Subject: Three-roller head for roll-on bottle caps

We build rotary capping machines for wine, oil and spirits bottlers. We need a three-roller head that closes plain aluminium pilfer-proof caps on glass: it must seat the liner, form the thread and tuck the skirt. We fit about 300 heads a year.

Most caps are 28 mm across, some 31.5 mm, and one head must be resettable for both. On the 28 mm cap the thread starts about 4.5 mm below the top, and the skirt is tucked about 15 mm below it. Bottle heights vary by 1.5 mm either way. At the end of rolling the cap needs at least 900 N from above; the glass must never see more than 1,500 N. Each roller should press with 75 to 180 N, trimmed one by one. If a bottle arrives without a cap, the rollers must not touch it.

Our spindle turns at 600 to 1,200 rpm and is lowered by a cam track, with up to 2,000 N available. It offers no air or electricity. Its socket is 30 H7 and 42 mm deep, with clamping screws 11.5 and 36.5 mm from its floor. Neighbouring stations leave a 115 mm circle and 230 mm below the socket's floor. Please stay under 3 kg.

The heads are hosed down daily and close about 3 million caps a year each. Our customers' grease guns fit DIN 71412 cone nipples.

A turning and milling shop will make the heads. Its hardening stops at 54 HRC, and one fitter assembles by hand. We aim at a works cost of 700 dollars a head.

---

**What one bottle asks of the head**

The machine gives a turning shaft and a downward stroke. From these the head must press, roll, tuck and let go. I take 1,500 N on the cap and 245 N on any roller as the structural loads. The second is a roller on hard glass with its side load set to the maximum. Everything runs wet at up to 1,200 rpm.

**One stroke does both jobs**

Air cylinders could close the rollers, but they need a rotary joint and a supply that the spindle lacks. So the stroke does it. A pressure block stops on the cap, and the shank goes on down over a 24 mm quill, compressing the top-load springs. A cam ring on the shank spreads three ball-bearing followers, and each turns a lever that closes an arm.

The full stroke is 13 mm and the machine is set to 11, so a bottle 1.5 mm too tall still stops short of the end. Two dog-point screws join ring and shank, run in slots of the quill, carry the torque and end the stroke.

**Seating the liner**

The quill's bore is 20.5 mm. One spring of 4 mm wire and 20 mm outside diameter, carrying all 1,100 N, would see 8 × 1,100 × 16 / (π × 4³) × 1.40 = 980 MPa. A second spring inside it, of opposite hand, brings the outer wire down to about 780 MPa. Together they give about 40 N/mm: 655 N at first and 1,100 N at 11 mm. Two threaded plugs set the preload, at 40 N a turn.

A 51101 thrust bearing lets the block stand still on the cap while the head turns. A sealed 6704 guides the block and carries no top load.

**A soft push on uneven glass**

Lever and arm in one piece would be simple, but every error in the glass would go straight into force. I put a spring between them: a torsion bar with a 3.4 mm waist, inside the tube on which the arm is clamped. Its rate is 77,000 × 13.1 / 64.5 N mm per radian, or 0.27 N m a degree. That is 30 N per mm at the roller, so half a millimetre of glass costs 15 N.

The bar is wound up 8.5 degrees. At the working stroke the lever has turned 15.9 degrees, while a roller in the 25.4 mm thread root has stopped at 13.1. The remaining 11.3 degrees give 3.05 N m over 22.5 mm, or 135 N. At 1,200 rpm the arm's outward pull takes off about 37 N, which leaves 95 to 100 N. A slotted screw in each lever trims this by about 38 N a turn.

The tube is 12 mm across. With the tucking roller at its lowest, 245 N acts 45.3 mm below the top of the circlip groove: 11,100 N mm on 114 mm³ is 97 MPa. A 10 mm tube round the same 8 mm bore would have 45 mm³ in its groove and see 247 MPa, about where 303 yields. Neither figure includes the groove's notch, so fatigue there is still to be calculated. The lower bronze bush takes 245 × 82.6 / 30 = 675 N, or about 5 MPa.

**A cam track that 54 HRC can carry**

The follower's axis swings with its lever. On a plain round cone the contact would wander right across the 5 mm tyre, which would need a strong crown and so a small, hard-pressed contact. I grind a separate bevelled track for each follower. Its face turns as the lever turns, so the tyre can have a nearly flat R100 crown. I estimate 1.4 to 1.6 GPa, still to be tested. There are six tracks, so the ring fits either way round.

The price is that the ring's angle matters to about a degree. The dogs hold it.

**A bare bottle must not be rolled**

A sensor would need a wire out of a spinning head. A 6 mm feeler through the block does the job. A cap lifts it 2.7 mm, which puts its thick land behind three pins. The stem then locks on those pins after 3.2 mm, and the stroke begins. On a bare bottle the feeler drops into the mouth, the pins give way and the stem slides up 13 mm. The feeler's tip lies 0.5 mm behind the block's face, so the top load goes through the thrust bearing and not through the tip.

**Rollers that follow the thread**

Two rollers form the thread and float down 9.5 mm on light springs. The third sits lower, floats 2.5 mm on a stiff spring and tucks the skirt. Each turns in a bronze sleeve, threaded M12 × 1.25 in the arm, which sets its height. Turning the arm on its tube sets the cap size. A return spring and a plunger open each lever.

**What is cast, turned and ground**

At 300 a year nothing pays for a die-casting die. The body has three wings and a hollow centre, so milling it from solid would turn much of the bar into chips. To serve the cost aim it is an investment casting in 304, machined only on its outside, its ends, its hub and its holes. Shank, levers, arms and tubes are 303, which cuts quickly but resists washing less well than 304. Cam ring, quill, stem, rollers and bars are 420, hardened, with grinding kept to the faces that need it. Bushes, liners, lock post and keepers are phosphor bronze, so they run on steel without galling.

Ball bearings, circlips, clamp and lock screws and DIN 71412 nipples are bought. There are no cables or hoses.

**Building and resetting**

Bushes, nipples and plungers go into the body first, then the three pivots with their levers. The quill goes through the body, and the lock post screws on from below and clamps it. Stem and block follow, then the feeler tip and the arms. The shank with its cam ring is lowered between the followers, the two dog-point screws go in, and the load springs and plugs follow from the top. For another cap size the fitter loosens one M6 screw per arm and resets on a gauge bottle. One fitter can assemble it all with hand tools and a press; starting the first plug takes 250 N.

**Check against the brief**

- **Cap sizes:** met. Set for 28 mm, the rollers open to 35.4 mm; turned back 4 degrees for 31.5 mm, to 38.3 mm.
- **Thread and tuck heights:** met, at 4.6 and 15.3 mm, adjustable.
- **Top load, 900 to 1,500 N:** met by calculation as set. The springs give 1,040 to 1,160 N over the bottle tolerance, and the cam's thrust adds an estimated 110 N at the working stroke. With the plugs right down the total comes near 1,430 N, too close to the limit for an estimate: the thrust has to be worked out at the highest side load, and the plugs' thread shortened if need be.
- **Machine force:** met, since even the glass's limit of 1,500 N lies well below the 2,000 N available.
- **Side load, 75 to 180 N:** met by calculation for the threading rollers, about 85 N in the thread on a short bottle to 160 N on a 31.5 mm shell. The 10 N to spare at the low end covers 0.3 mm of glass. For 600 rpm the screws go back three quarters of a turn. The tucking roller is to be tested on glass.
- **No cap, no rolling:** met for bottle necks under 32 mm across down to 26 mm below the rim, since the open rollers pass that far down. Wider necks stay open until the bottlers' neck drawings are in. With about 1 mm of missing cap and liner, a tall bare bottle uses 1.7 mm of stroke; the rollers reach cap size at about 5 mm. Its rim does take some 720 N.
- **Circle, 115 mm:** met, 102 mm at the 31.5 mm setting.
- **Length, 230 mm:** met, 205 mm with the tucking roller down.
- **Mass, 3 kg:** met by estimate, 2.6 kg.
- **Socket and nipples:** met, with a 29.96 mm shank, 54 mm free above the cam ring, grooves 11.5 and 36.5 mm from its top, and DIN 71412 nipples.
- **Daily washing:** to be tested. The pieces are stainless steel or bronze, with brass tips on the lock screws and rubber seals in the radial bearings.
- **3 million caps a year:** to be tested. The weak spots are the cam tracks, the return springs, which may take a set, the circlip groove in each tube and the finger that winds each bar. The finger has little fatigue margin, so the highest side load is no setting for long runs. Before release its life at 180 N must be calculated, and the finger thickened if it falls short.
- **700 dollars:** not costed. The cast body, bar-turned pieces, bought bearings and limited grinding serve it. The casting, the grinding and the machining hours still have to be priced.

design.py (build123d, millimetres) builds the pieces and their assembly, and ends with product, the parts list, where each made piece names the folder of its shop programs. Its other words: bodies: what moves as one, the first standing still; joins: how the copies of a body hold; joints: a tree, each at 0 in the pose drawn; after: joints that move first; holds_by: the pair that keeps a setting, or hand, or load; stops: copies that meet at the end of a range; followers: pushed along until they touch; springs: their two ends; order: each copy with the way it comes from, and how far; show: about six seconds of the product at work; stands: false if it is held, hung or bolted down; mounted: what a wall, door or bench holds; flexes: a piece that bends as the hinge; part_of: the larger machine; yearly: how many are made in a year; spec: the ratings, loads, sizes and flows of such a product; aside: pushed off its place meanwhile; drives: what moves each axis; tools: tool points with their payload; tolerances: datums, sizes and fits that matter, by piece. Part 1 of 2:

FILE: design.py
"""Three-roller capping head for aluminium roll-on (ROPP) caps."""

from math import acos, asin, atan2, cos, degrees, hypot, radians, sin, tan, tau

from build123d import *


EDGE, FINE_EDGE = 0.5, 0.3
RUNNING, SLIP = 0.04, 0.02  # on the diameter, taken on the shaft
# A bush is tight by twice its IT7 band. Its bore closes by about as much, so that comes off its shaft, or the bore is reamed over size.
LINER_PRESS, BUSH_PRESS, PLUNGER_BUSH_PRESS, REAMED_OVER, BEARING_PRESS = 0.05, 0.04, 0.03, 0.03, 0.01
COARSE = {3: 0.5, 4: 0.7, 5: 0.8, 6: 1, 8: 1.25}  # ISO 261 pitches
DRILL_POINT = 0.3  # length of a 118 degree point per mm of diameter

# Stations: two threading rollers, then the tucking roller
STATIONS = [-7 + 120 * k for k in range(3)]
THREE, THREADING, TUCKING = range(3), (0, 1), 2
PIVOT_R = 31.5
STROKE, WORK_STROKE = 13, 11  # the machine is set to the working stroke, so that a bottle may be 2 mm tall or short
SWING, TWIST = 18, 12  # of an arm on the cam, and of a lever against its torsion bar

# Body
BODY_Z, BODY_D, BODY_H = 45, 80, 42
LEG_H, LEG_INSIDE = 23.5, 23
WING_BACK, WING_FRONT, WING_LEAN = 20, 8, 5
HUB_D, HUB_H = 25, 7
BEVEL_R, BEVEL_AT, BEVEL_EDGE = 25, -60, 1.2  # the type-number facet on the first wing
CAST_R, CAST_EDGE, NOSE_R, HEEL_R = 3, 2.5, 4, 1.5
CAST_STOCK, CAST_HOLE = 1, 10
BODY_TOP = BODY_Z + BODY_H
SPIGOT_D, HUB_BORE, HUB_FLOOR_Z = 14, 20, 76
KEY_W, KEY_L, KEY_SUNK, KEYWAY_TO, KEY_AT, KEY_Z = 4, 8, 2.5, 8.8, -58, 82  # DIN 6885 A 4 x 4
GUIDE_HOLE, GUIDE_THREAD, GUIDE_DEPTH = (31.5, -14.5), 4, 6  # empty, for a bottle guide
NIPPLE_X, NIPPLE_Z, NIPPLE_THREAD = 28, 72.5, 6  # DIN 71412 A M6
NIPPLE_DEPTH, GREASE_D = 6.5, 2.5

# Shank
SHANK_Z, SHANK_D, SHANK_L = 112.5, 30, 90  # bottoms in the machine's 30 H7 socket, whose screws bear in the grooves
GROOVES, GROOVE_W, GROOVE_DEEP = (50.5, 75.5), 6, 0.4
TOMMY_D, TOMMY_Z, TOMMY_AT = 10, 154, -108  # takes a pin spanner, vents the shank and lets grease reach the quill
SHANK_BORE, SHANK_BORE_L = 24.5, 50
LINER_D, LINER_L, LINER_SEAT_L = 26.5, 8.5, 35
PLUG_D, PLUG_PITCH, PLUG_TAPPED, PLUG_Z, PLUG_L, PLUG_HEX = 22, 1, 15, 192, 5, 6  # 40 N of top load a turn, for four turns

# Cam ring
CAM_Z, LAND_D, NECK_D, COLLAR_D = 100.5, 29, 40, 64.5
NECK_FROM, COLLAR_FROM, CAM_H = 13.1, 28, 48
RAMP, RAMP_FOOT_R, RAMP_TOP_R, COLLAR_EDGE = 40, 3, 14, 1
# A follower turns with its lever as it climbs. Its track is a bevel across the ramp, whose face turns likewise and so stays square to the tyre.
TRACKS, TRACK_AT = 6, -28.5  # three are in use, so the ring fits either way round; indexed from the dog holes
TRACK_R, TRACK_Z, TRACK_BEVEL = 19.3, 12.6, 45  # the flank runs out in the neck's foot, where a plain round of 420 would pit
TRACK_RISE, TRACK_FLANK, TRACK_FOOT_R, TRACK_CREST_R = 60, 6, 5, 8.5  # its contour
RUN_OUT_L, RISE_L, FLANK_L, BEVEL_BELOW, BEVEL_ABOVE = 4, 7.5, 11, 3.5, 4.5
CAM_BORE, CAM_FLOOR = 25, SHANK_Z - CAM_Z - 0.2  # the dogs set its height, not the floor
DRIVE_Z, DRIVE_AT, DRIVE_THREAD = 135.5, STATIONS[0] + KEY_AT, 8  # two screws, opposite each other
DRIVE_CORE, DRIVE_TAPPED, DRIVE_SEAT_R = 6.8, 13, 17
DOG_D, DOG_L, DRIVE_NOSE_D, DRIVE_NOSE_L, DRIVE_L, DRIVE_SLOT = 5, 6.6, 6.4, 4.5, 13, (1.6, 2)

# Quill and top-load springs
QUILL_D = 24
SLIDE_D = QUILL_D - RUNNING - LINER_PRESS
QUILL_L, QUILL_BORE, QUILL_FLOOR, SLOT_W, DRAIN_D = 61, 20.5, 3, 5.1, 4
SPIGOT_L, PILOT_D, PILOT_L, STUD_D, STUD_PITCH, STUD_L, RELIEF_D, RELIEF_W = 10.5, 11, 3, 10, 1, 9, 8.5, 2
STUD_POCKET_D, STUD_POCKET_L = 4.5, 6.5
LOAD_SPRING_Z, STUD_Z = BODY_TOP + QUILL_FLOOR, BODY_TOP - SPIGOT_L - PILOT_L - STUD_L
# Two springs of opposite hand, ground, shot-peened and preset: 660 N as the stem locks, 1100 N at the working stroke, 1260 N with the plugs right down.
# That seats the liner of a plain pilfer-proof cap. The wire works between 460 and 780 MPa, a Goodman factor of 1.25.
LOAD_SPRING = dict(wire=4, outer=20, active_coils=17, free_length=118, fitted_length=PLUG_Z - LOAD_SPRING_Z)
INNER_LOAD_SPRING = dict(wire=2.2, outer=11.4, active_coils=32, free_length=119, fitted_length=PLUG_Z - LOAD_SPRING_Z)

# Pressure block: a thrust bearing carries the top load; its housing washer floats, since the sealed radial bearing above it guides
STEM_D, BLOCK_Z, BLOCK_D = 19, 13, 35.5
BLOCK_H, BLOCK_FLOOR, BLOCK_HOLE, BLOCK_SEAT_D, BLOCK_SEAT_L, BLOCK_FLOAT = 24, 3, 6.4, 26.2, 2.5, 0.3
THRUST_BEARING = dict(bore=12, wide_bore=13, outer=26, height=9)  # 51101, stainless, in food-grade grease
BEARING_BORE, BEARING_D, BEARING_W, BEARING_SPLIT = 20, 27, 4, 22.3  # 6704, stainless and sealed
RING_THREAD, RING_PITCH, RING_TAPPED, RING_BORE, RING_RECESS, RING_NOSE = 30, 1, 5.2, 19.6, 25, 2
RING_PIN_D, RING_PIN_R, RING_PIN_DEPTH = 2.5, 12, 3
STEM_COLLAR_D, STEM_COLLAR_L = 22, 1.5
STEM_COLLAR_Z = BLOCK_Z + BLOCK_FLOOR + THRUST_BEARING["height"]
BEARING_Z = STEM_COLLAR_Z + STEM_COLLAR_L
RING_Z = BEARING_Z + BEARING_W + BLOCK_FLOAT
RING_H = BLOCK_Z + BLOCK_H - RING_Z

# No cap, no roll. A cap lifts the block and then the feeler with it, so that the feeler's land is behind the three lock pins when the stem meets them,
# and the bottle works the stroke. The feeler enters a bare bottle's mouth: the pins give way, the block rides up, and the rollers stay open.
LOCK_LIFT, RETRACT = 3.2, 13  # locked, the threading rims stand 4.6 and the tucking rim 15.3 below the cap's top
STEM_Z, STEM_L, STEM_FLOOR, STEM_HOLE, STEM_BORE_Z, STEM_GROOVE_D = 21, 39, 1.5, 4.3, 28.5, 16.5
POST_Z, POST_D, POST_TAPPED, POST_POCKET_D, POST_POCKET_L, SPANNER_HOLE, SPANNER_Z = 42, 14, 13, 9, 6.5, 3, 45.5
LOCK_PIN_Z, LOCK_PIN_D, LOCK_PIN_L, LOCK_PIN_CONE = 53.5, 4.5, 5.1, 1.2
FEELER_D, FEELER_ROD_D, FEELER_LAND_Z, FEELER_NECK_D, FEELER_HEAD_Z, FEELER_HEAD_D, FEELER_HEAD_H = 6, 4, 45, 3.4, 58, 8, 2
TIP_D, TIP_THREAD, TIP_STUD_L, TIP_RELIEF, TIP_TAPPED, TIP_DRILLED = 6, 3, 4.4, (2.2, 1.3), 5.2, 6
TIP_RECESS = 0.5  # the cap lifts the stem this far off the tip before it meets the tip, so the top load goes through the thrust bearing
TIP_Z, FEELER_LIFT = BLOCK_Z + TIP_RECESS, LOCK_LIFT - TIP_RECESS
POST_FLANGE_Z, LOCK_PIN_R = STEM_Z + STEM_L + RETRACT, FEELER_D / 2 + RUNNING
LOCK_PIN_TRAVEL = LOCK_PIN_R - FEELER_NECK_D / 2
STEM_SPRING_Z, FEELER_TOP = STEM_Z + STEM_FLOOR, FEELER_HEAD_Z + FEELER_HEAD_H
STEM_SPRING = dict(wire=0.8, outer=8.5, active_coils=11, free_length=37, fitted_length=POST_Z + POST_POCKET_L - STEM_SPRING_Z)
FEELER_SPRING = dict(wire=0.4, outer=4.2, active_coils=9, free_length=14, fitted_length=STUD_Z + STUD_POCKET_L - FEELER_TOP)

# Pivots. The tube runs in the body's two bushes and carries the arm; the lever turns on its top, and drives it through the torsion bar inside.
PIVOT_D, TUBE_Z, SEAM_Z, SEAM_W, SEAM_D = 12, 15, 37.6, 0.5, 11.6
HEAD_D, HEAD_H, HEAD_GAP = 18, 2, 0.5
BUSH_D, BUSH_L, LEVER_BUSH_L, LEVER_BUSH_PROUD, TUBE_COLLAR_D = 14, 12, 3.5, 0.3, 14
TUBE_BORE, TUBE_SOCKET_D, CAP_D, CAP_Z = 8, 7.1, 9, 95
BAR_D, BAR_Z, BAR_L, WAIST_D, WAIST_FROM, WAIST_TO, WAIST_TAPER = 7, 18.5, 87.5, 3.4, 7, 77.5, 3
KNURL_D, PULLER_THREAD = TUBE_SOCKET_D + SLIP, 3  # straight knurl DIN 82 RAA 0.8, 7.5 over its teeth; a puller draws the bar out by its thread
WASHER_D, WASHER_T, SLIP_BORE, END_PLAY = 18, 1.2, 12.2, 0.2  # DIN 988 S 12 x 18
CLIP_GROOVE, CLIP_GROOVE_W, CLIP_T, CLIP_D, CLIP_AT = 11.5, 1.1, 1, 15, 65  # DIN 471 12 x 1
WASHER_Z = BODY_Z - END_PLAY - WASHER_T

# Levers and followers
LEVER_Z, LEVER_H, LEVER_R, LEVER_SET = 92.5, 18, 9, 14
TAIL_T, TAIL_L, TAIL_ROOT_R = 8, 20.5, 6
TAB_FROM, TAB_H, TAB_ROOT_R, CORNER_R = 21.5, 11.5, 2.3, 1
FOLLOWER_AT, FOLLOWER_FACE, FOLLOWER_SIDES, FOLLOWER_Z = -149, 13, (6.7, 5.3), 105
FOLLOWER_BORE, FOLLOWER_D, FOLLOWER_W = 5, 16, 5
# Under load the track touches the crowned tyre within 1 mm of the ball row, with 290 N at the side load as set.
TYRE_BORE, TYRE_PRESS, FOLLOWER_SPLIT, CROWN_R, CROWN_W, TYRE_SHOULDER_R = 14, 0.015, 7.5, 100, 4.6, 3  # on a 605, stainless
STANDOFF_D, STANDOFF_BORE, STANDOFF_L = 7, 5.1, 0.5  # a shim behind the inner ring, and a collar under the bolt's head
BOLT_FLATS, BOLT_HEAD_H = 8, 3.5
BOLT_SHANK_L, BOLT_RELIEF_W, BOLT_THREAD_TO, BOLT_L, STOP_D, STOP_HOLE, STOP_CLEAR = 5.2, 0.9, 11.2, 14.6, 3.8, 5, 5.5
TUBE_TOP, TUBE_COLLAR_TOP = LEVER_Z + LEVER_H + HEAD_GAP, LEVER_Z - LEVER_BUSH_PROUD

# Side load. The setting screw winds the bar up by its finger, against the follower bolt's dog in the tube: 38 N at the roller for each turn.
# The bar gives 0.27 N m a degree, 30 N a mm at the roller. As set, a threading roller has 95 N in the 25.4 root of a 28 mm cap
# and 145 N on its plain shell at 1200 rpm, where the arm flies outward with 37 N; for 600 rpm the screw goes back three quarters of a turn.
SET_Y, SET_Z, SET_HEAD_D, SET_HEAD_H, SET_SLOT, SET_SLOT_AT, SET_SINK_D = 14.5, 100, 12, 3.6, 1.6, 120, 12.5
SET_THREAD, SET_PITCH, SET_L, SET_CORE, SET_RELIEF_W, SET_TIP_L, SET_TIP_R, SET_SINK = 6, 0.75, 11, 4.8, 1.3, 1.5, 6, 1
SET_LOCK_THREAD, SET_LOCK_L, SET_LOCK_X, SET_PAD_D = 4, 6, 4.2, 2.5
BAR_WIND_UP, RAM_SLOT = 8.5, (1.6, 1)  # a ram keyed in the slot presses the bar in, turned this far short of where the setting screw holds it
FINGER_AT, FINGER_HOLE, FINGER_PLAY, FINGER_FROM, FINGER_TO, FINGER_NECK_D, FINGER_NECK_R = 104, 3.9, 0.01, -2.8, 16, 3.2, 8
FINGER_D = FINGER_HOLE - FINGER_PLAY  # ground, in a honed hole, so that it bears on the hole's wall and not on its edge
FINGER_CLEAR, FINGER_WINDOW, WINDOW_FROM, WINDOW_W, WINDOW_FLOOR = 4.5, 6.5, 4.5, 5, 1.6
WINDOW_TO = SET_Y + WINDOW_W / 2
SET_BALL_X = (SET_TIP_R + FINGER_NECK_D / 2 + SET_Y * cos(radians(FINGER_AT))) / sin(radians(FINGER_AT))
SET_HEAD_X = SET_BALL_X - SET_TIP_R + SET_L
FINGER_NECK_AT = SET_BALL_X * cos(radians(FINGER_AT)) + SET_Y * sin(radians(FINGER_AT))
WINDOW_AT = FINGER_AT - BAR_WIND_UP + TWIST

# Return springs and opening plungers
WIRE_D, COIL_R, COIL_PITCH, COIL_TURNS, WIRE_BEND_R = 1.5, 8.8, 2.2, 1.65, 2  # wound right up, it stands 11% clear of the tube's collar
HOOK_Y, HOOK_H, COIL_LIFT = 15, 5, 0.9
FOOT_L, FOOT_H, FOOT_HOLE, WIND_UP = 7, 6, 1.8, 15
PLUNGER_X, PLUNGER_Z, PLUNGER_D, PLUNGER_BUSH_D = 11.5, 81.5, 6.5, 9  # one to each wing
PLUNGER_OUT, PLUNGER_NECK = 16, (5.5, 5.5, 1.3)  # it rests on the open lever's tab
PLUNGER_L, PLUNGER_BORE, PLUNGER_BORE_L, PLUNGER_BUSH_L, PLUNGER_SEAT_L = 25, 4.5, 16, 10, 10.5
POCKET_D, POCKET_L, PLUNGER_TRAVEL = 7.1, 22, 9.5
POCKET_STEPS = [(PLUNGER_BUSH_D, PLUNGER_SEAT_L), (POCKET_D, PLUNGER_L - PLUNGER_OUT + PLUNGER_TRAVEL), (PLUNGER_BORE, POCKET_L)]
PLUNGER_SPRING = dict(wire=0.6, outer=4.2, active_coils=26, free_length=32, fitted_length=POCKET_L + PLUNGER_OUT - PLUNGER_L + PLUNGER_BORE_L)

# Arms, each clamped at its own height, which is gauged from the line round the pivot. Their angle sets only the size of cap:
# at 16 degrees the rollers open to 35.5 and would close to 23, for a 28 mm cap; a 31.5 mm cap takes 12 degrees.
ARM_Z, ARM_SET = (19.5, 18, 15.5), 16
ARM_H, ARM_L, ARM_R, BOSS_R, ARM_NOSE, ARM_NOSE_W = 17, 23.5, 10, 8, 37, 10
ARM_WAIST_R, NOTCH_R = 15, 2.5
SLIT_LEAN, SLIT_W, LIP_L = 23, 0.8, 18.5
CLAMP_AT, CLAMP_SEAT, CLAMP_THREAD, CLAMP_CLEAR, CLAMP_SINK, CLAMP_L = 10.5, 4.5, 6, 6.6, 11, 14
LOCK_THREAD, LOCK_L = 6, 8
PAD_D, PAD_L = 4, 1  # the lock screw's brass tip

# Rollers
ROLLER_D, HUB_ROLLER_D, SPINDLE_D, SPINDLE_TOP = 32, 12, 6, 55.5
THREAD_ROLLER_Z, THREAD_RIM, THREAD_RIM_Z, THREAD_FLAT_D, THREAD_CROWN = 10.5, 1.2, 1.1, 22, 2.2
TUCK_RIM, TUCK_CROWN, TUCK_HUB_H = 1.8, 3, 7.5
SLEEVE_D, SLEEVE_PITCH = 12, 1.25  # M12 x 1.25 sets the roller's height; drawn plain
THREAD_SLEEVE_Z, THREAD_SLEEVE_L, THREAD_NECK_D, THREAD_NECK_L = 14, 24, 9, 5
TUCK_SLEEVE_Z, TUCK_SLEEVE_L, TUCK_NECK_L = 10, 29.5, 10.5
GREASE_ROOM_D, GREASE_ROOM_L, GREASE_ROOM_DOWN = 7, 6, 2  # below a sleeve's shoulder, packed on assembly
THRUST_BORE = 6.4
TUCK_RACE = dict(bore=8, wide_bore=8.2, outer=14, height=4)  # F8-14M: spring and keeper turn with the tucking roller on it
KEEPER_Z, KEEPER_D, KEEPER_H, KEEPER_RECESS, KEEPER_STEP, KEEPER_SLOT = 51.5, 16, 3.5, 13.5, 1, 4.2
KEEPER_SOCKET, SPINDLE_NECK_D, SPINDLE_NECK_L = 6.2, 4, 4
SPRING_TOP = KEEPER_Z + KEEPER_STEP
TUCK_RACE_Z = TUCK_SLEEVE_Z + TUCK_SLEEVE_L
# 4.5 N lift a threading roller against 2.8 N of weight and of friction at 1200 rpm.
THREAD_SPRING = dict(wire=0.7, outer=11, active_coils=3, free_length=21.5, fitted_length=SPRING_TOP - THREAD_SLEEVE_Z - THREAD_SLEEVE_L)
TUCK_SPRING = dict(wire=1.2, outer=13, active_coils=2, free_length=13.5, fitted_length=SPRING_TOP - TUCK_RACE_Z - TUCK_RACE["height"])
THREAD_FLOAT = THREAD_SPRING["fitted_length"] - THREAD_NECK_L
TUCK_FLOAT = SPRING_TOP - TUCK_RACE_Z - TUCK_NECK_L

STANDING = (Align.CENTER, Align.CENTER, Align.MIN)
HANGING = (Align.CENTER, Align.CENTER, Align.MAX)


def turned(x, y, angle):
    """The point (x, y) turned about the origin."""
    a = radians(angle)
    return (x * cos(a) - y * sin(a), x * sin(a) + y * cos(a))


def touch_angle(point, radius, side):
    """Where a line from the point touches a circle about the origin."""
    return degrees(atan2(point[1], point[0]) + side * acos(radius / hypot(*point)))


def facing(angle, out, z, aside=0):
    """A place whose z axis points level and outward at that angle, with its y axis up."""
    return Rot(0, 0, angle) * Plane((out, aside, z), x_dir=(0, 1, 0), z_dir=(1, 0, 0)).location


def half_section(*corners, base=0):
    """The sketch of a turned piece, from corners given as (diameter, z); base is the z of the piece's origin."""
    with BuildSketch(Plane.XZ, mode=Mode.PRIVATE) as sketch:
        with BuildLine():
            Polyline([(d / 2, z - base) for d, z in corners], close=True)
        make_face()
    return sketch.sketch


def rims(piece, *circles, base=0):
    """The round edges about the z axis at each (diameter, z)."""
    return [e for e in piece.edges().filter_by(GeomType.CIRCLE) for d, z in circles
            if abs(e.radius - d / 2) < 1e-3 and (e.arc_center - Vector(0, 0, z - base)).length < 1e-3]


def corners(sketch, *points):
    """The sketch's corners nearest to the points."""
    return [sketch.vertices().sort_by_distance((*p, 0))[0] for p in points]


def make_ring(outer, bore, length, edge=FINE_EDGE):
    with BuildPart() as ring:
        with BuildSketch():
            Circle(outer / 2)
            Circle(bore / 2, mode=Mode.SUBTRACT)
        extrude(amount=length)
        if edge:
            chamfer(ring.edges().filter_by(GeomType.CIRCLE), edge)
    return ring.part


def make_coil(size):
    return make_ring(size["outer"], size["outer"] - 2 * size["wire"], size["fitted_length"], edge=0)


# The return spring's hook lies on the lever's tail; its foot stands in the body.
HOOK = (LEVER_R - TAIL_T - WIRE_D / 2, HOOK_Y)
COIL_END = touch_angle(HOOK, COIL_R, -1)
COIL_START = COIL_END - 360 * COIL_TURNS
FOOT = turned(COIL_R, -FOOT_L, COIL_START)
FOOT_IN_BODY = (PIVOT_R + turned(*FOOT, LEVER_SET)[0], turned(*FOOT, LEVER_SET)[1])


def make_body_casting():
    rim, top = BODY_D / 2 + CAST_STOCK, BODY_H + CAST_STOCK
    front = WING_FRONT + rim * tan(radians(WING_LEAN))
    thirds = (0, 120, 240)
    with BuildPart() as room:
        with BuildSketch(Plane.XY.offset(LEG_H)):
            RegularPolygon(LEG_INSIDE, 3, major_radius=False, rotation=60)
        extrude(amount=-BODY_H)
        fillet(room.edges().group_by(Axis.Z)[-1], CAST_R)
    with BuildPart() as casting:
        with BuildSketch(Plane.XY.offset(-CAST_STOCK)) as plan:
            with PolarLocations(0, 3):
                Polygon((-WING_FRONT, -WING_BACK), (rim, -WING_BACK), (rim, front), (0, WING_FRONT), (0, 0), align=None)
            Circle(rim, mode=Mode.INTERSECT)
            fillet(corners(plan, *(turned(rim, front, a) for a in thirds)), NOSE_R)
            fillet(corners(plan, *(turned(rim, -WING_BACK, a) for a in thirds)), HEEL_R)
            fillet(corners(plan, *(turned(0, -WING_BACK, a) for a in thirds)), CAST_R)
        extrude(amount=top + CAST_STOCK)
        add(room.part, mode=Mode.SUBTRACT)
        arches = [e for e in casting.edges(Select.NEW) if e.center().Z > 0]
        fillet(arches, CAST_EDGE)
        with Locations((0, 0, LEG_H)):
            Cylinder(HUB_D / 2, HUB_H + CAST_STOCK, align=HANGING)
        fillet(rims(casting, (HUB_D, LEG_H)), HEEL_R)
        Hole(CAST_HOLE / 2)
        with Locations(Rot(0, 0, BEVEL_AT) * Pos(BEVEL_R, 0, BODY_H) * Rot(0, 45, 0)):
            Box(BODY_D / 2, BODY_D / 2, WING_BACK, align=(Align.CENTER, Align.MIN, Align.MIN), mode=Mode.SUBTRACT)
        fillet(casting.edges(Select.NEW).filter_by(Plane.XZ).sort_by(Axis.Y)[0], BEVEL_EDGE)
    return casting.part


def make_body():
    casting = make_body_casting()
    with BuildPart() as body:
        add(casting)
        Cylinder(BODY_D / 2, BODY_H, rotation=(0, 0, 60), align=STANDING, mode=Mode.INTERSECT)
        Cylinder(HUB_D / 2 + 1, LEG_H - HUB_H, align=STANDING, mode=Mode.SUBTRACT)
        Cylinder(HUB_BORE / 2, HUB_FLOOR_Z - BODY_Z, align=STANDING, mode=Mode.SUBTRACT)
        chamfer(rims(body, (HUB_BORE, LEG_H - HUB_H)), EDGE)
        with Locations((0, 0, BODY_H)):
            CounterSinkHole(SPIGOT_D / 2, SPIGOT_D / 2 + EDGE, counter_sink_angle=90)
        with Locations(facing(KEY_AT, 0, BODY_H / 2)):
            Box(KEY_W + SLIP, BODY_H, KEYWAY_TO, align=STANDING, mode=Mode.SUBTRACT)
        with PolarLocations(0, 3):
            with Locations(Pos(PIVOT_R, 0, BODY_H), Pos(PIVOT_R, 0, 0) * Rot(180, 0, 0)):
                CounterSinkHole(BUSH_D / 2, BUSH_D / 2 + FINE_EDGE, counter_sink_angle=90)
            with Locations((*FOOT_IN_BODY, BODY_H)):
                CounterSinkHole(FOOT_HOLE / 2, FOOT_HOLE / 2 + EDGE, FOOT_H, 90)
            with Locations(GUIDE_HOLE):
                Cylinder(GUIDE_THREAD / 2, GUIDE_DEPTH, align=STANDING, mode=Mode.SUBTRACT)
            with Locations(facing(-90, WING_BACK, PLUNGER_Z - BODY_Z, PLUNGER_X)):
                Cone(PLUNGER_BUSH_D / 2, PLUNGER_BUSH_D / 2 + FINE_EDGE, FINE_EDGE, align=HANGING, mode=Mode.SUBTRACT)
                for d, depth in POCKET_STEPS:
                    Cylinder(d / 2, depth, align=HANGING, mode=Mode.SUBTRACT)
                    with Locations((0, 0, -depth)):
                        Cone(0, d / 2, DRILL_POINT * d, align=HANGING, mode=Mode.SUBTRACT)
            with Locations(facing(-90, WING_BACK, NIPPLE_Z - BODY_Z, NIPPLE_X)):
                Cylinder(NIPPLE_THREAD / 2, NIPPLE_DEPTH, align=HANGING, mode=Mode.SUBTRACT)
                Cylinder(GREASE_D / 2, WING_BACK, align=HANGING, mode=Mode.SUBTRACT)
    return body.part


def make_shank():
    core, seat = PLUG_D - PLUG_PITCH, SHANK_D - RUNNING
    with BuildPart() as shank:
        revolve(half_section((LINER_D, 0), (seat, 0), (seat, SHANK_L), (PLUG_D, SHANK_L), (PLUG_D, SHANK_L - PLUG_TAPPED), (core, SHANK_L - PLUG_TAPPED),
                             (core, SHANK_BORE_L), (SHANK_BORE, SHANK_BORE_L), (SHANK_BORE, LINER_SEAT_L), (LINER_D, LINER_SEAT_L)), Axis.Z)
        chamfer(rims(shank, (seat, 0), (seat, SHANK_L), (PLUG_D, SHANK_L), (core, SHANK_BORE_L)), EDGE)
        chamfer(rims(shank, (LINER_D, 0)), FINE_EDGE)
        root = SHANK_D - 2 * GROOVE_DEEP
        for z in GROOVES:
            revolve(half_section((root, z), (SHANK_D, z), (SHANK_D, z + GROOVE_W), (root, z + GROOVE_W)), Axis.Z, mode=Mode.SUBTRACT)
        with Locations(facing(0, 0, DRIVE_Z - SHANK_Z)):
            Hole(DOG_D / 2)
        with Locations(facing(TOMMY_AT - DRIVE_AT, 0, TOMMY_Z - SHANK_Z)):
            Cylinder(TOMMY_D / 2, SHANK_D, align=STANDING, mode=Mode.SUBTRACT)
    return shank.part


def make_liner():
    """One at each end of the seat; the dogs pass between them, in grease."""
    return make_ring(LINER_D + LINER_PRESS, QUILL_D, LINER_L)


def track_bevel():
    """What the wheel sweeps along one track, with its origin at the corner between rise and flank."""
    foot = Vector(0, -RISE_L).rotate(Axis.Z, -TRACK_RISE)
    outer, inner = (height / tan(radians(TRACK_BEVEL)) for height in (BEVEL_BELOW, -BEVEL_ABOVE))
    with BuildPart() as bevel:
        with BuildLine() as contour:
            FilletPolyline(foot - (0, RUN_OUT_L), foot, (0, 0), Vector(0, FLANK_L).rotate(Axis.Z, -TRACK_FLANK), radius=(TRACK_FOOT_R, TRACK_CREST_R))
        with BuildSketch(Plane(foot - (0, RUN_OUT_L), (1, 0, 0), (0, -1, 0))):
            Polygon((outer, -BEVEL_BELOW), (outer, BEVEL_ABOVE), (inner, BEVEL_ABOVE), align=None)
        sweep(path=contour.wire())
    return bevel.part


TRACK_ANGLES = [TRACK_AT - KEY_AT + 360 * n / TRACKS for n in range(TRACKS)]


def on_track(angle):
    return Rot(0, 0, angle) * Pos(TRACK_R, 0, TRACK_Z) * Rot(0, 0, 90 - TRACK_BEVEL) * Rot(90, 0, 0)


def make_cam_ring_blank():
    foot = NECK_FROM - (NECK_D - LAND_D) / 2 / tan(radians(RAMP))
    with BuildPart() as ring:
        revolve(half_section((CAM_BORE, 0), (LAND_D, 0), (LAND_D, foot), (NECK_D, NECK_FROM), (NECK_D, COLLAR_FROM), (COLLAR_D, COLLAR_FROM),
                             (COLLAR_D, CAM_H), (SHANK_D, CAM_H), (SHANK_D, CAM_FLOOR), (CAM_BORE, CAM_FLOOR)), Axis.Z)
        fillet(rims(ring, (SHANK_D, CAM_FLOOR)), EDGE)
        fillet(rims(ring, (LAND_D, foot)), RAMP_FOOT_R)
        fillet(rims(ring, (NECK_D, NECK_FROM)), RAMP_TOP_R)
        fillet(rims(ring, (NECK_D, COLLAR_FROM), (COLLAR_D, COLLAR_FROM), (COLLAR_D, CAM_H)), COLLAR_EDGE)
        chamfer(rims(ring, (CAM_BORE, 0), (LAND_D, 0), (SHANK_D, CAM_H)), EDGE)
        with Locations(facing(0, 0, DRIVE_Z - CAM_Z)):
            Hole(DOG_D / 2)
        with PolarLocations(0, 2):
            with Locations(facing(0, DRIVE_SEAT_R, DRIVE_Z - CAM_Z)):
                Cylinder(DRIVE_CORE / 2, COLLAR_D / 2, align=STANDING, mode=Mode.SUBTRACT)
                Cone(0, DRIVE_CORE / 2, DRILL_POINT * DRIVE_CORE, align=HANGING, mode=Mode.SUBTRACT)
            with Locations(facing(0, COLLAR_D / 2, DRIVE_Z - CAM_Z)):
                CounterSinkHole(DRIVE_THREAD / 2, DRIVE_THREAD / 2 + EDGE, DRIVE_TAPPED, 90)
    return ring.part


def make_cam_ring():
    blank, bevel = make_cam_ring_blank(), track_bevel()
    with BuildPart() as ring:
        add(blank)
        with Locations([on_track(angle) for angle in TRACK_ANGLES]):
            add(bevel, mode=Mode.SUBTRACT)
    return ring.part


def make_drive_screw():
    """Its nose seats in the cam ring, clear of the shank's thin wall; its dog pins ring and shank, turns the quill and ends the stroke."""
    dog = DOG_D - RUNNING
    cone = [(d, DRILL_POINT * (d - DRIVE_CORE)) for d in (dog, DRIVE_NOSE_D)]
    with BuildPart() as screw:
        revolve(half_section((0, -DOG_L), (dog, -DOG_L), *cone, (DRIVE_NOSE_D, DRIVE_NOSE_L), (DRIVE_THREAD, DRIVE_NOSE_L), (DRIVE_THREAD, DRIVE_L),
                             (0, DRIVE_L)), Axis.Z)
        chamfer(rims(screw, (DRIVE_THREAD, DRIVE_NOSE_L), (DRIVE_THREAD, DRIVE_L)), EDGE)
        chamfer(rims(screw, (dog, -DOG_L)), FINE_EDGE)
        with Locations((0, 0, DRIVE_L)):
            Box(DRIVE_THREAD, *DRIVE_SLOT, align=HANGING, mode=Mode.SUBTRACT)
    return screw.part


def make_spring_plug():
    with BuildPart() as plug:
        with BuildSketch():
            Circle(PLUG_D / 2)
            RegularPolygon(PLUG_HEX / 2, 6, major_radius=False, mode=Mode.SUBTRACT)
        extrude(amount=PLUG_L)
        chamfer(rims(plug, (PLUG_D, 0), (PLUG_D, PLUG_L)), EDGE)
    return plug.part


SLOT_PLAY = SLOT_W - DOG_D + RUNNING
SLOT_TOP, SLOT_RUN = DRIVE_Z - BODY_TOP - SLOT_PLAY / 2, STROKE - SLOT_PLAY


def make_quill():
    """Wash water that gets in is flung out through the two holes at its floor."""
    spigot, pilot, tip, neck = SPIGOT_D - SLIP, PILOT_D - SLIP, STUD_Z - BODY_TOP, -SPIGOT_L - PILOT_L
    relief, pocket = neck - RELIEF_W, tip + STUD_POCKET_L
    with BuildPart() as quill:
        revolve(half_section((0, pocket), (STUD_POCKET_D, pocket), (STUD_POCKET_D, tip), (STUD_D, tip), (STUD_D, relief), (RELIEF_D, relief), (RELIEF_D, neck),
                             (pilot, neck), (pilot, -SPIGOT_L), (spigot, -SPIGOT_L), (spigot, 0),
                             (SLIDE_D, 0), (SLIDE_D, QUILL_L), (QUILL_BORE, QUILL_L), (QUILL_BORE, QUILL_FLOOR), (0, QUILL_FLOOR)), Axis.Z)
        chamfer(rims(quill, (STUD_D, tip), (SLIDE_D, QUILL_L), (QUILL_BORE, QUILL_L)), EDGE)
        chamfer(rims(quill, (pilot, neck), (spigot, -SPIGOT_L)), FINE_EDGE)
        with Locations(facing(0, 0, QUILL_FLOOR + DRAIN_D / 2 - EDGE)):
            Hole(DRAIN_D / 2)
        with BuildSketch(Plane(facing(0, 0, SLOT_TOP - SLOT_RUN / 2))):
            SlotCenterToCenter(SLOT_RUN, SLOT_W, rotation=90)
        extrude(amount=QUILL_D, both=True, mode=Mode.SUBTRACT)
        with BuildSketch(Plane(facing(0, SPIGOT_D / 2 - KEY_SUNK, KEY_Z - BODY_TOP))):
            SlotOverall(KEY_L, KEY_W, rotation=90)
        extrude(amount=KEY_W, mode=Mode.SUBTRACT)
    return quill.part


def make_lock_post():
    """Screws onto the quill and clamps the body; stem, lock pins and feeler slide on its bronze."""
    d, core, top = POST_D - RUNNING, STUD_D - STUD_PITCH, HUB_FLOOR_Z
    pilot, tapped, pocket = top - PILOT_L, top - POST_TAPPED, POST_Z + POST_POCKET_L
    with BuildPart() as post:
        revolve(half_section((POST_POCKET_D, POST_Z), (d, POST_Z), (d, POST_FLANGE_Z), (STEM_D, POST_FLANGE_Z), (STEM_D, top), (PILOT_D, top), (PILOT_D, pilot),
                             (STUD_D, pilot), (STUD_D, tapped), (core, tapped), (core, FEELER_HEAD_Z), (FEELER_D, FEELER_HEAD_Z), (FEELER_D, pocket),
                             (POST_POCKET_D, pocket), base=POST_Z), Axis.Z)
        chamfer(rims(post, (d, POST_Z), (POST_POCKET_D, POST_Z), (STEM_D, top), (PILOT_D, top), base=POST_Z), FINE_EDGE)
        with PolarLocations(0, 3), Locations(facing(0, 0, LOCK_PIN_Z - POST_Z)):
            Cylinder(LOCK_PIN_D / 2, POST_D, align=STANDING, mode=Mode.SUBTRACT)
        with Locations(facing(0, 0, SPANNER_Z - POST_Z)):
            Hole(SPANNER_HOLE / 2)
    return post.part


def make_lock_pin():
    with BuildPart() as pin:
        Cylinder((LOCK_PIN_D - RUNNING) / 2, LOCK_PIN_L, align=STANDING)
        chamfer(pin.edges().filter_by(GeomType.CIRCLE), LOCK_PIN_CONE)
    return pin.part


# The stem's groove clears the pins' noses; its lower flank is the cone that they carry.
LOCK_PIN_FLAT = LOCK_PIN_D - RUNNING - 2 * LOCK_PIN_CONE
STEM_CONE_Z = LOCK_PIN_Z - LOCK_LIFT - LOCK_PIN_FLAT / 2 - (LOCK_PIN_R + LOCK_PIN_L - POST_D / 2)
STEM_GROOVE_FROM, STEM_GROOVE_TO = STEM_CONE_Z + (STEM_GROOVE_D - POST_D) / 2, LOCK_PIN_Z + LOCK_PIN_D / 2 + EDGE


def make_stem():
    spigot, seat, top, step = THRUST_BEARING["bore"] - SLIP, BEARING_BORE + BEARING_PRESS, STEM_Z + STEM_L, BEARING_Z + BEARING_W
    with BuildPart() as stem:
        revolve(half_section((STEM_HOLE, STEM_Z), (spigot, STEM_Z), (spigot, STEM_COLLAR_Z), (STEM_COLLAR_D, STEM_COLLAR_Z), (STEM_COLLAR_D, BEARING_Z),
                             (seat, BEARING_Z), (seat, step), (STEM_D, step + EDGE), (STEM_D, top), (POST_D, top),
                             (POST_D, STEM_GROOVE_TO), (STEM_GROOVE_D, STEM_GROOVE_TO), (STEM_GROOVE_D, STEM_GROOVE_FROM), (POST_D, STEM_CONE_Z),
                             (POST_D, STEM_BORE_Z), (POST_POCKET_D, STEM_BORE_Z), (POST_POCKET_D, STEM_SPRING_Z), (STEM_HOLE, STEM_SPRING_Z), base=STEM_Z), Axis.Z)
        chamfer(rims(stem, (spigot, STEM_Z), (STEM_D, top), base=STEM_Z), FINE_EDGE)
        chamfer(rims(stem, (POST_D, top), base=STEM_Z), EDGE)
    return stem.part


FEELER_NECK_L = LOCK_PIN_FLAT + FINE_EDGE
FEELER_WAIST_L = FEELER_NECK_L + FEELER_D - RUNNING - FEELER_NECK_D


def make_feeler():
    """Hangs in the post by its head, with its neck behind the lock pins."""
    d, (relief_d, relief_w) = FEELER_D - RUNNING, TIP_RELIEF
    end, relief = STEM_Z - TIP_STUD_L, STEM_Z - relief_w
    with BuildPart() as feeler:
        revolve(half_section((0, end), (TIP_THREAD, end), (TIP_THREAD, relief), (relief_d, relief), (relief_d, STEM_Z), (FEELER_ROD_D, STEM_Z),
                             (FEELER_ROD_D, FEELER_LAND_Z - 2 * EDGE), (d, FEELER_LAND_Z),
                             (d, LOCK_PIN_Z - FEELER_WAIST_L / 2), (FEELER_NECK_D, LOCK_PIN_Z - FEELER_NECK_L / 2),
                             (FEELER_NECK_D, LOCK_PIN_Z + FEELER_NECK_L / 2), (d, LOCK_PIN_Z + FEELER_WAIST_L / 2),
                             (d, FEELER_HEAD_Z), (FEELER_HEAD_D, FEELER_HEAD_Z), (FEELER_HEAD_D, FEELER_TOP), (0, FEELER_TOP), base=STEM_Z), Axis.Z)
        chamfer(rims(feeler, (TIP_THREAD, end), (FEELER_HEAD_D, FEELER_TOP), base=STEM_Z), FINE_EDGE)
    return feeler.part


def make_feeler_tip():
    """Lies back from the block's face. The stem hangs on it between bottles; on a cap it bears only the feeler spring. The cap's drag tightens it."""
    top, core = STEM_Z - TIP_Z, TIP_THREAD - COARSE[TIP_THREAD]
    with BuildPart() as tip:
        revolve(half_section((0, 0), (TIP_D, 0), (TIP_D, top), (TIP_THREAD, top), (TIP_THREAD, top - TIP_TAPPED), (core, top - TIP_TAPPED),
                             (core, top - TIP_DRILLED), (0, top - TIP_DRILLED)), Axis.Z)
        fillet(rims(tip, (TIP_D, 0)), 2 * EDGE)
    return tip.part


def make_pressure_block():
    """Its flat face seats a top-sealing liner; the neck centres the cap, and the machine's guide the neck."""
    thread_from, core, runout, seat = RING_Z - BLOCK_Z, RING_THREAD - RING_PITCH, BLOCK_H - RING_TAPPED, BLOCK_FLOOR + BLOCK_SEAT_L
    with BuildPart() as block:
        revolve(half_section((BLOCK_HOLE, 0), (BLOCK_D, 0), (BLOCK_D, BLOCK_H), (RING_THREAD, BLOCK_H), (RING_THREAD, runout), (core, runout), (core, thread_from),
                             (BEARING_D, thread_from), (BEARING_D, seat), (BLOCK_SEAT_D, seat - EDGE), (BLOCK_SEAT_D, BLOCK_FLOOR), (BLOCK_HOLE, BLOCK_FLOOR)), Axis.Z)
        chamfer(rims(block, (BLOCK_HOLE, 0), (BLOCK_D, 0), (BLOCK_D, BLOCK_H), (BEARING_D, thread_from)), FINE_EDGE)
    return block.part


def make_bearing_nut():
    """Seats on the block's shoulder, just clear of the radial bearing, on which the block hangs between bottles."""
    nose = RING_THREAD - RING_PITCH - EDGE
    with BuildPart() as nut:
        revolve(half_section((RING_RECESS, 0), (nose, 0), (nose, RING_NOSE), (RING_THREAD, RING_NOSE), (RING_THREAD, RING_H), (RING_BORE, RING_H),
                             (RING_BORE, 2 * EDGE), (RING_RECESS, 2 * EDGE)), Axis.Z)
        chamfer(rims(nut, (RING_THREAD, RING_NOSE), (RING_THREAD, RING_H)), EDGE)
        with Locations((0, 0, RING_H)), PolarLocations(RING_PIN_R, 2):
            Hole(RING_PIN_D / 2, RING_PIN_DEPTH)
    return nut.part


def make_pivot_bush():
    return make_ring(BUSH_D + BUSH_PRESS, PIVOT_D + REAMED_OVER, BUSH_L)


def make_lever_bush():
    return make_ring(BUSH_D + BUSH_PRESS, PIVOT_D + REAMED_OVER, LEVER_BUSH_L)


# Down the tube: the cap's bearing, the room round the waist, and the socket for the bar's foot, each as (diameter, z of its floor).
TUBE_STEPS = [(CAP_D, CAP_Z - 2 * EDGE), (TUBE_BORE, BAR_Z + WAIST_FROM + WAIST_TAPER), (TUBE_SOCKET_D, BAR_Z + FINE_EDGE / 2)]
# In its wall, each as (diameter, angle, z, offset): for the finger, for the dog, which rests on one flank, and for grease on its way up to the lever.
TUBE_HOLES = [(FINGER_WINDOW, WINDOW_AT, SET_Z, 0), (STOP_HOLE, FOLLOWER_AT, FOLLOWER_Z, (STOP_HOLE - STOP_D) / 2), (GREASE_D, WINDOW_AT, NIPPLE_Z, 0)]
CAP_HOLES = [(FINGER_CLEAR, FINGER_AT, SET_Z), (STOP_CLEAR, FOLLOWER_AT, FOLLOWER_Z)]

def make_pivot_tube():
    """Carries the roller's bending moment straight into the body's bushes."""
    d, groove, collar = PIVOT_D - RUNNING, WASHER_Z - CLIP_T, TUBE_COLLAR_TOP
    with BuildPart() as tube:
        revolve(half_section((0, TUBE_Z), (d, TUBE_Z), (d, BODY_TOP), (TUBE_COLLAR_D, BODY_TOP), (TUBE_COLLAR_D, collar), (d, collar), (d, TUBE_TOP), (0, TUBE_TOP),
                             base=TUBE_Z), Axis.Z)
        for root, z, width in ((SEAM_D, SEAM_Z, SEAM_W), (CLIP_GROOVE, groove, CLIP_GROOVE_W)):
            revolve(half_section((root, z), (PIVOT_D, z), (PIVOT_D, z + width), (root, z + width), base=TUBE_Z), Axis.Z, mode=Mode.SUBTRACT)
        for bore, z in TUBE_STEPS:
            revolve(half_section((0, z - DRILL_POINT * bore), (bore, z), (bore, TUBE_TOP), (0, TUBE_TOP), base=TUBE_Z), Axis.Z, mode=Mode.SUBTRACT)
        chamfer(rims(tube, (d, 0)), 2 * EDGE)
        chamfer(rims(tube, (d, TUBE_TOP), (CAP_D, TUBE_TOP), base=TUBE_Z), FINE_EDGE)
        for hole, angle, z, aside in TUBE_HOLES:
            with Locations(facing(angle, 0, z - TUBE_Z, aside)):
                Cylinder(hole / 2, PIVOT_D, align=STANDING, mode=Mode.SUBTRACT)
    return tube.part


def make_torsion_bar():
    """The spring between lever and arm; it is only twisted, from 300 to 540 MPa on each cap."""
    d = BAR_D - RUNNING
    with BuildPart() as bar:
        revolve(half_section((0, 0), (KNURL_D, 0), (KNURL_D, WAIST_FROM), (WAIST_D, WAIST_FROM + WAIST_TAPER),
                             (WAIST_D, WAIST_TO - WAIST_TAPER), (d, WAIST_TO), (d, BAR_L), (0, BAR_L)), Axis.Z)
        fillet(rims(bar, (WAIST_D, WAIST_FROM + WAIST_TAPER), (WAIST_D, WAIST_TO - WAIST_TAPER)), BAR_D)
        chamfer(rims(bar, (KNURL_D, 0), (d, BAR_L)), FINE_EDGE)
        with Locations((0, 0, BAR_L)):
            Hole(PULLER_THREAD / 2, BAR_Z + BAR_L - SET_Z)
            Box(BAR_D, *RAM_SLOT, align=HANGING, mode=Mode.SUBTRACT)
        with Locations(facing(0, 0, SET_Z - BAR_Z)):
            Hole(FINGER_HOLE / 2)
    return bar.part


CAP_BORE_L = BAR_Z + BAR_L + 2 - CAP_Z


def make_pivot_cap():
    """The bronze bearing of the bar's top in the tube. The finger holds it, and its head keeps the lever on and the grease in."""
    d, head = CAP_D - RUNNING, TUBE_TOP - CAP_Z
    with BuildPart() as cap:
        revolve(half_section((BAR_D, 0), (d, 0), (d, head), (HEAD_D, head), (HEAD_D, head + HEAD_H), (0, head + HEAD_H),
                             (0, CAP_BORE_L + DRILL_POINT * BAR_D), (BAR_D, CAP_BORE_L)), Axis.Z)
        chamfer(rims(cap, (d, 0), (HEAD_D, head + HEAD_H)), FINE_EDGE)
        for hole, angle, z in CAP_HOLES:
            with Locations(facing(angle, 0, z - CAP_Z)):
                Cylinder(hole / 2, CAP_D, align=STANDING, mode=Mode.SUBTRACT)
    return cap.part


def make_finger():
    """Slips through the torsion bar; the setting screw's tip lies in its neck and keeps it in."""
    with BuildPart() as finger:
        revolve(half_section((0, FINGER_FROM), (FINGER_D, FINGER_FROM), (FINGER_D, FINGER_TO), (0, FINGER_TO)), Axis.Z)
        chamfer(finger.edges().filter_by(GeomType.CIRCLE), FINE_EDGE)
        with Locations((0, 0, FINGER_NECK_AT)):
            Torus(FINGER_NECK_D / 2 + FINGER_NECK_R, FINGER_NECK_R, mode=Mode.SUBTRACT)
    return finger.part


def make_setting_screw():
    tip = SET_TIP_L - SET_L
    dome = SET_TIP_R - (SET_TIP_R ** 2 - SET_CORE ** 2 / 4) ** 0.5 - SET_L
    with BuildPart() as screw:
        with BuildSketch(Plane.XZ):
            with BuildLine():
                Polyline([(d / 2, z) for d, z in ((SET_CORE, dome), (SET_CORE, tip), (SET_THREAD, tip + EDGE), (SET_THREAD, -SET_RELIEF_W), (SET_CORE, -SET_RELIEF_W),
                                                  (SET_CORE, 0), (SET_HEAD_D, 0), (SET_HEAD_D, SET_HEAD_H), (0, SET_HEAD_H), (0, -SET_L))])
                RadiusArc((SET_CORE / 2, dome), (0, -SET_L), SET_TIP_R)
            make_face()
        revolve(axis=Axis.Z)
        chamfer(rims(screw, (SET_HEAD_D, SET_HEAD_H)), 3 * EDGE)
        with Locations((0, 0, SET_HEAD_H)):
            Box(SET_HEAD_D, SET_SLOT, SET_SLOT, align=HANGING, mode=Mode.SUBTRACT)
    return screw.part


def make_follower_tyre():
    crown = degrees(asin(CROWN_W / 2 / CROWN_R))
    edge, centre = (Vector(FOLLOWER_D / 2 - CROWN_R, 0) + turned(r, 0, crown) for r in (CROWN_R, CROWN_R - TYRE_SHOULDER_R))
    bore, side = TYRE_BORE - TYRE_PRESS, FOLLOWER_W / 2
    corner = (centre.X + (TYRE_SHOULDER_R ** 2 - (side - centre.Y) ** 2) ** 0.5, side)
    with BuildPart() as tyre:
        with BuildSketch(Plane.XZ):
            with BuildLine():
                ThreePointArc((edge.X, -edge.Y), (FOLLOWER_D / 2, 0), edge)
                RadiusArc(corner, edge, TYRE_SHOULDER_R)
                Polyline(corner, (bore / 2, side), (bore / 2, -side), (corner[0], -side))
                RadiusArc((edge.X, -edge.Y), (corner[0], -side), TYRE_SHOULDER_R)
            make_face()
        revolve(axis=Axis.Z)
    return tyre.part


def bolt_hexagon():
    with BuildSketch(mode=Mode.PRIVATE) as plan:
        RegularPolygon(BOLT_FLATS / 2, 6, major_radius=False)
    return plan.sketch


def make_follower_bolt_blank():
    shank, relief, top, rim = FOLLOWER_BORE - BEARING_PRESS, -BOLT_SHANK_L - BOLT_RELIEF_W, STANDOFF_L + BOLT_HEAD_H, BOLT_FLATS + 2 * EDGE
    with BuildPart() as bolt:
        revolve(half_section((0, -BOLT_L), (STOP_D, -BOLT_L), (STOP_D, -BOLT_THREAD_TO), (FOLLOWER_BORE, EDGE - BOLT_THREAD_TO), (FOLLOWER_BORE, relief), (STOP_D, relief),
                             (STOP_D, -BOLT_SHANK_L), (shank, -BOLT_SHANK_L), (shank, 0), (STANDOFF_D, 0), (STANDOFF_D, STANDOFF_L), (rim, STANDOFF_L),
                             (rim, top - EDGE), (BOLT_FLATS - EDGE, top), (0, top)), Axis.Z)
        chamfer(rims(bolt, (STOP_D, -BOLT_L)), FINE_EDGE)
    return bolt.part


def make_follower_bolt():
    """Its dog reaches into the tube, holds the bar's wind-up and ends the twist."""
    blank = make_follower_bolt_blank()
    with BuildPart() as bolt:
        add(blank)
        extrude(bolt_hexagon(), 2 * BOLT_L, both=True, mode=Mode.INTERSECT)
    return bolt.part


def lever_outline():
    outer, inner = (turned(FOLLOWER_FACE, side, FOLLOWER_AT) for side in (FOLLOWER_SIDES[0], -FOLLOWER_SIDES[1]))
    inside = LEVER_R - TAIL_T
    with BuildSketch(mode=Mode.PRIVATE) as plan:
        Circle(LEVER_R)
        Polygon(inner, outer, turned(LEVER_R, 0, touch_angle(outer, LEVER_R, 1)), turned(LEVER_R, 0, touch_angle(inner, LEVER_R, -1)), align=None)
        with BuildLine():
            tip = (inside, TAIL_L + (LEVER_R ** 2 - inside ** 2) ** 0.5)
            Polyline(tip, (inside, 0), (LEVER_R, 0), (LEVER_R, TAIL_L))
            RadiusArc(tip, (LEVER_R, TAIL_L), LEVER_R)
        make_face()
        fillet(corners(plan, (inside, LEVER_R)), TAIL_ROOT_R)
        fillet(corners(plan, inner, outer, tip), CORNER_R)
    return plan.sketch


TAB_BLEND_FROM = TAB_FROM - TAB_ROOT_R - 4 * EDGE


def make_lever_tab():
    with BuildPart() as tab:
        extrude(Pos(0, 0, EDGE) * lever_outline(), TAB_H + EDGE, dir=(0, 0, -1))
        chamfer(tab.edges().group_by(Axis.Z)[0], EDGE)
        with BuildSketch(Plane.YZ) as side:
            Polygon((TAB_BLEND_FROM, EDGE), (TAB_BLEND_FROM, 0), (TAB_FROM, 0), (TAB_FROM, -TAB_H), (2 * TAB_FROM, -TAB_H), (2 * TAB_FROM, EDGE), align=None)
            fillet(corners(side, (TAB_FROM, 0)), TAB_ROOT_R)
        extrude(amount=2 * LEVER_R, both=True, mode=Mode.INTERSECT)
    return tab.part


def make_lever():
    tab = make_lever_tab()
    with BuildPart() as lever:
        extrude(lever_outline(), LEVER_H, dir=(0, 0, 1))
        chamfer(lever.edges().filter_by(Plane.XY), EDGE)
        add(tab)
        with Locations(Pos(0, 0, LEVER_H), Rot(180, 0, 0)):
            CounterSinkHole(BUSH_D / 2, BUSH_D / 2 + FINE_EDGE, counter_sink_angle=90)
        with Locations(facing(FOLLOWER_AT, 0, FOLLOWER_Z - LEVER_Z)):
            Cylinder(FOLLOWER_BORE / 2, FOLLOWER_FACE, align=STANDING, mode=Mode.SUBTRACT)
        with BuildSketch(Plane(facing(0, WINDOW_FLOOR, SET_Z - LEVER_Z, (WINDOW_FROM + WINDOW_TO) / 2))):
            SlotOverall(WINDOW_TO - WINDOW_FROM, WINDOW_W)
        extrude(amount=-2 * LEVER_R, mode=Mode.SUBTRACT)
        with Locations(facing(0, LEVER_R, SET_Z - LEVER_Z, SET_Y)):
            CounterBoreHole(SET_THREAD / 2, SET_SINK_D / 2, SET_SINK)
        with Locations((SET_LOCK_X, SET_Y, SET_Z - LEVER_Z)):
            Cylinder(SET_LOCK_THREAD / 2, LEVER_H, align=STANDING, mode=Mode.SUBTRACT)
    return lever.part


def make_return_spring():
    rise = COIL_PITCH * COIL_TURNS
    with BuildPart() as spring:
        with BuildLine() as path:
            FilletPolyline((*FOOT, -FOOT_H), (*FOOT, 0), (*turned(COIL_R, 0, COIL_START), 0), radius=WIRE_BEND_R)
            steps = 4 * round(4 * COIL_TURNS)
            angles = [COIL_START + 360 * COIL_TURNS * i / steps for i in range(steps + 1)]
            points = [(*turned(COIL_R, 0, a), rise * i / steps) for i, a in enumerate(angles)]
            ways = [(*turned(0, 1, a), COIL_PITCH / (tau * COIL_R) * (0 < i < steps)) for i, a in enumerate(angles)]
            for i in range(0, steps, 4):
                Spline(points[i:i + 5], tangents=[ways[i], ways[i + 4]])
            FilletPolyline((*turned(COIL_R, 0, COIL_END), rise), (*HOOK, rise), (*HOOK, rise + HOOK_H), radius=WIRE_BEND_R)
        with BuildSketch(Plane((*FOOT, -FOOT_H))):
            Circle(WIRE_D / 2)
        sweep(path=path.wire())
    return spring.part


def make_plunger():
    """Pushes on the tab of the neighbouring lever, and so opens the arm."""
    d, (neck_d, head_l, neck_w) = PLUNGER_D - RUNNING - PLUNGER_BUSH_PRESS, PLUNGER_NECK
    neck = PLUNGER_L - head_l
    with BuildPart() as plunger:
        Cylinder(d / 2, PLUNGER_L - d / 2, align=STANDING)
        with Locations((0, 0, PLUNGER_L - d / 2)):
            Sphere(d / 2)
        revolve(half_section((neck_d, neck - neck_w), (PLUNGER_D, neck - neck_w), (PLUNGER_D, neck), (neck_d, neck)), Axis.Z, mode=Mode.SUBTRACT)
        Cylinder(PLUNGER_BORE / 2, PLUNGER_BORE_L, align=STANDING, mode=Mode.SUBTRACT)
        chamfer(rims(plunger, (d, 0)), FINE_EDGE)
    return plunger.part


def make_plunger_bush():
    return make_ring(PLUNGER_BUSH_D + PLUNGER_BUSH_PRESS, PLUNGER_D, PLUNGER_BUSH_L)


def arm_outline():
    lean = radians(SLIT_LEAN)
    lip = turned((ARM_R - LIP_L * sin(lean)) / cos(lean), LIP_L, -SLIT_LEAN)
    side = turned(BOSS_R, 0, touch_angle((ARM_NOSE_W / 2, ARM_NOSE - ARM_L), BOSS_R, -1))
    nose = [(ARM_NOSE_W / 2, ARM_NOSE), (-ARM_NOSE_W / 2, ARM_NOSE)]
    near, far = ARM_R + ARM_WAIST_R, BOSS_R + ARM_WAIST_R
    waist = turned(0, near, degrees(acos((near ** 2 + ARM_L ** 2 - far ** 2) / (2 * near * ARM_L))))
    with BuildSketch(mode=Mode.PRIVATE) as plan:
        Polygon((0, 0), (ARM_R, 0), lip, turned(-BOSS_R, LIP_L, -SLIT_LEAN), (0, ARM_L), waist, align=None)
        with Locations(waist):
            Circle(ARM_WAIST_R, mode=Mode.SUBTRACT)
        Circle(ARM_R)
        with Locations((0, ARM_L)):
            Circle(BOSS_R)
        Polygon((side[0], ARM_L + side[1]), *nose, (-side[0], ARM_L + side[1]), align=None)
        fillet(corners(plan, turned(-NOTCH_R, LIP_L, -SLIT_LEAN)), NOTCH_R)
        fillet(corners(plan, lip), CORNER_R)
        fillet(corners(plan, *nose), EDGE)
    return plan.sketch


def make_arm():
    with BuildPart() as arm:
        extrude(arm_outline(), ARM_H, dir=(0, 0, 1))
        chamfer(arm.edges().filter_by(Plane.XY), FINE_EDGE)
        with Locations(Pos(0, 0, ARM_H), Rot(180, 0, 0)):
            CounterSinkHole(PIVOT_D / 2, PIVOT_D / 2 + FINE_EDGE, counter_sink_angle=90)
        with Locations((0, ARM_L, 0)):
            Hole(SLEEVE_D / 2)
        with Locations(Rot(0, 0, -SLIT_LEAN)):
            Box(SLIT_W, ARM_L, ARM_H, align=(Align.CENTER, Align.MIN, Align.MIN), mode=Mode.SUBTRACT)
        with Locations(facing(-SLIT_LEAN, CLAMP_SEAT, ARM_H / 2, CLAMP_AT)):
            Hole(CLAMP_THREAD / 2)
            Hole(CLAMP_CLEAR / 2, CLAMP_SEAT)
            Cylinder(CLAMP_SINK / 2, ARM_R, align=STANDING, mode=Mode.SUBTRACT)
        with Locations(facing(90, ARM_NOSE, ARM_H / 2)):
            Hole(LOCK_THREAD / 2, ARM_NOSE - ARM_L)
    return arm.part


def make_sleeve(length, neck_d, neck):
    with BuildPart() as sleeve:
        Cylinder(SLEEVE_D / 2, length, align=STANDING)
        Cylinder(neck_d / 2, length + neck, align=STANDING)
        Hole(SPINDLE_D / 2)
        with Locations((0, 0, length - GREASE_ROOM_DOWN)):
            Cylinder(GREASE_ROOM_D / 2, GREASE_ROOM_L, align=HANGING, mode=Mode.SUBTRACT)
        chamfer(rims(sleeve, (SPINDLE_D, 0), (SLEEVE_D, 0), (SLEEVE_D, length)), EDGE)
        chamfer(rims(sleeve, (neck_d, length + neck)), FINE_EDGE)
    return sleeve.part


def make_thread_sleeve():
    return make_sleeve(THREAD_SLEEVE_L, THREAD_NECK_D, THREAD_NECK_L)


def make_tuck_sleeve():
    return make_sleeve(TUCK_SLEEVE_L, TUCK_RACE["bore"] - RUNNING, TUCK_NECK_L)


def spindle_corners(base_z, hub_h):
    """From the top of a roller's hub up its spindle, with the neck for the keeper."""
    d, top, head = SPINDLE_D - RUNNING, SPINDLE_TOP - base_z, KEEPER_Z + KEEPER_H - KEEPER_STEP - base_z
    return [(HUB_ROLLER_D, hub_h), (d, hub_h), (d, head - SPINDLE_NECK_L), (SPINDLE_NECK_D, head - SPINDLE_NECK_L), (SPINDLE_NECK_D, head), (d, head), (d, top), (0, top)]


def make_thread_roller():
    rim = [(ROLLER_D, THREAD_RIM_Z - THREAD_RIM / 2), (ROLLER_D, THREAD_RIM_Z + THREAD_RIM / 2)]
    spindle = spindle_corners(THREAD_ROLLER_Z, THREAD_SLEEVE_Z - THREAD_ROLLER_Z)
    with BuildPart() as roller:
        revolve(half_section((0, 0), (THREAD_FLAT_D, 0), *rim, (HUB_ROLLER_D, THREAD_CROWN), *spindle), Axis.Z)
        fillet(rims(roller, *rim, spindle[1]), EDGE)
        chamfer(rims(roller, spindle[0], spindle[-2]), FINE_EDGE)
    return roller.part


def make_tuck_roller():
    rim = [(ROLLER_D, 0), (ROLLER_D, TUCK_RIM)]
    spindle = spindle_corners(0, TUCK_HUB_H)
    with BuildPart() as roller:
        revolve(half_section((0, 0), *rim, (HUB_ROLLER_D, TUCK_CROWN), *spindle), Axis.Z)
        fillet(rims(roller, *rim, spindle[1]), EDGE)
        chamfer(rims(roller, spindle[0], spindle[-2]), FINE_EDGE)
    return roller.part


def make_thrust_ring():
    return make_ring(HUB_ROLLER_D, THRUST_BORE, TUCK_SLEEVE_Z - TUCK_HUB_H)
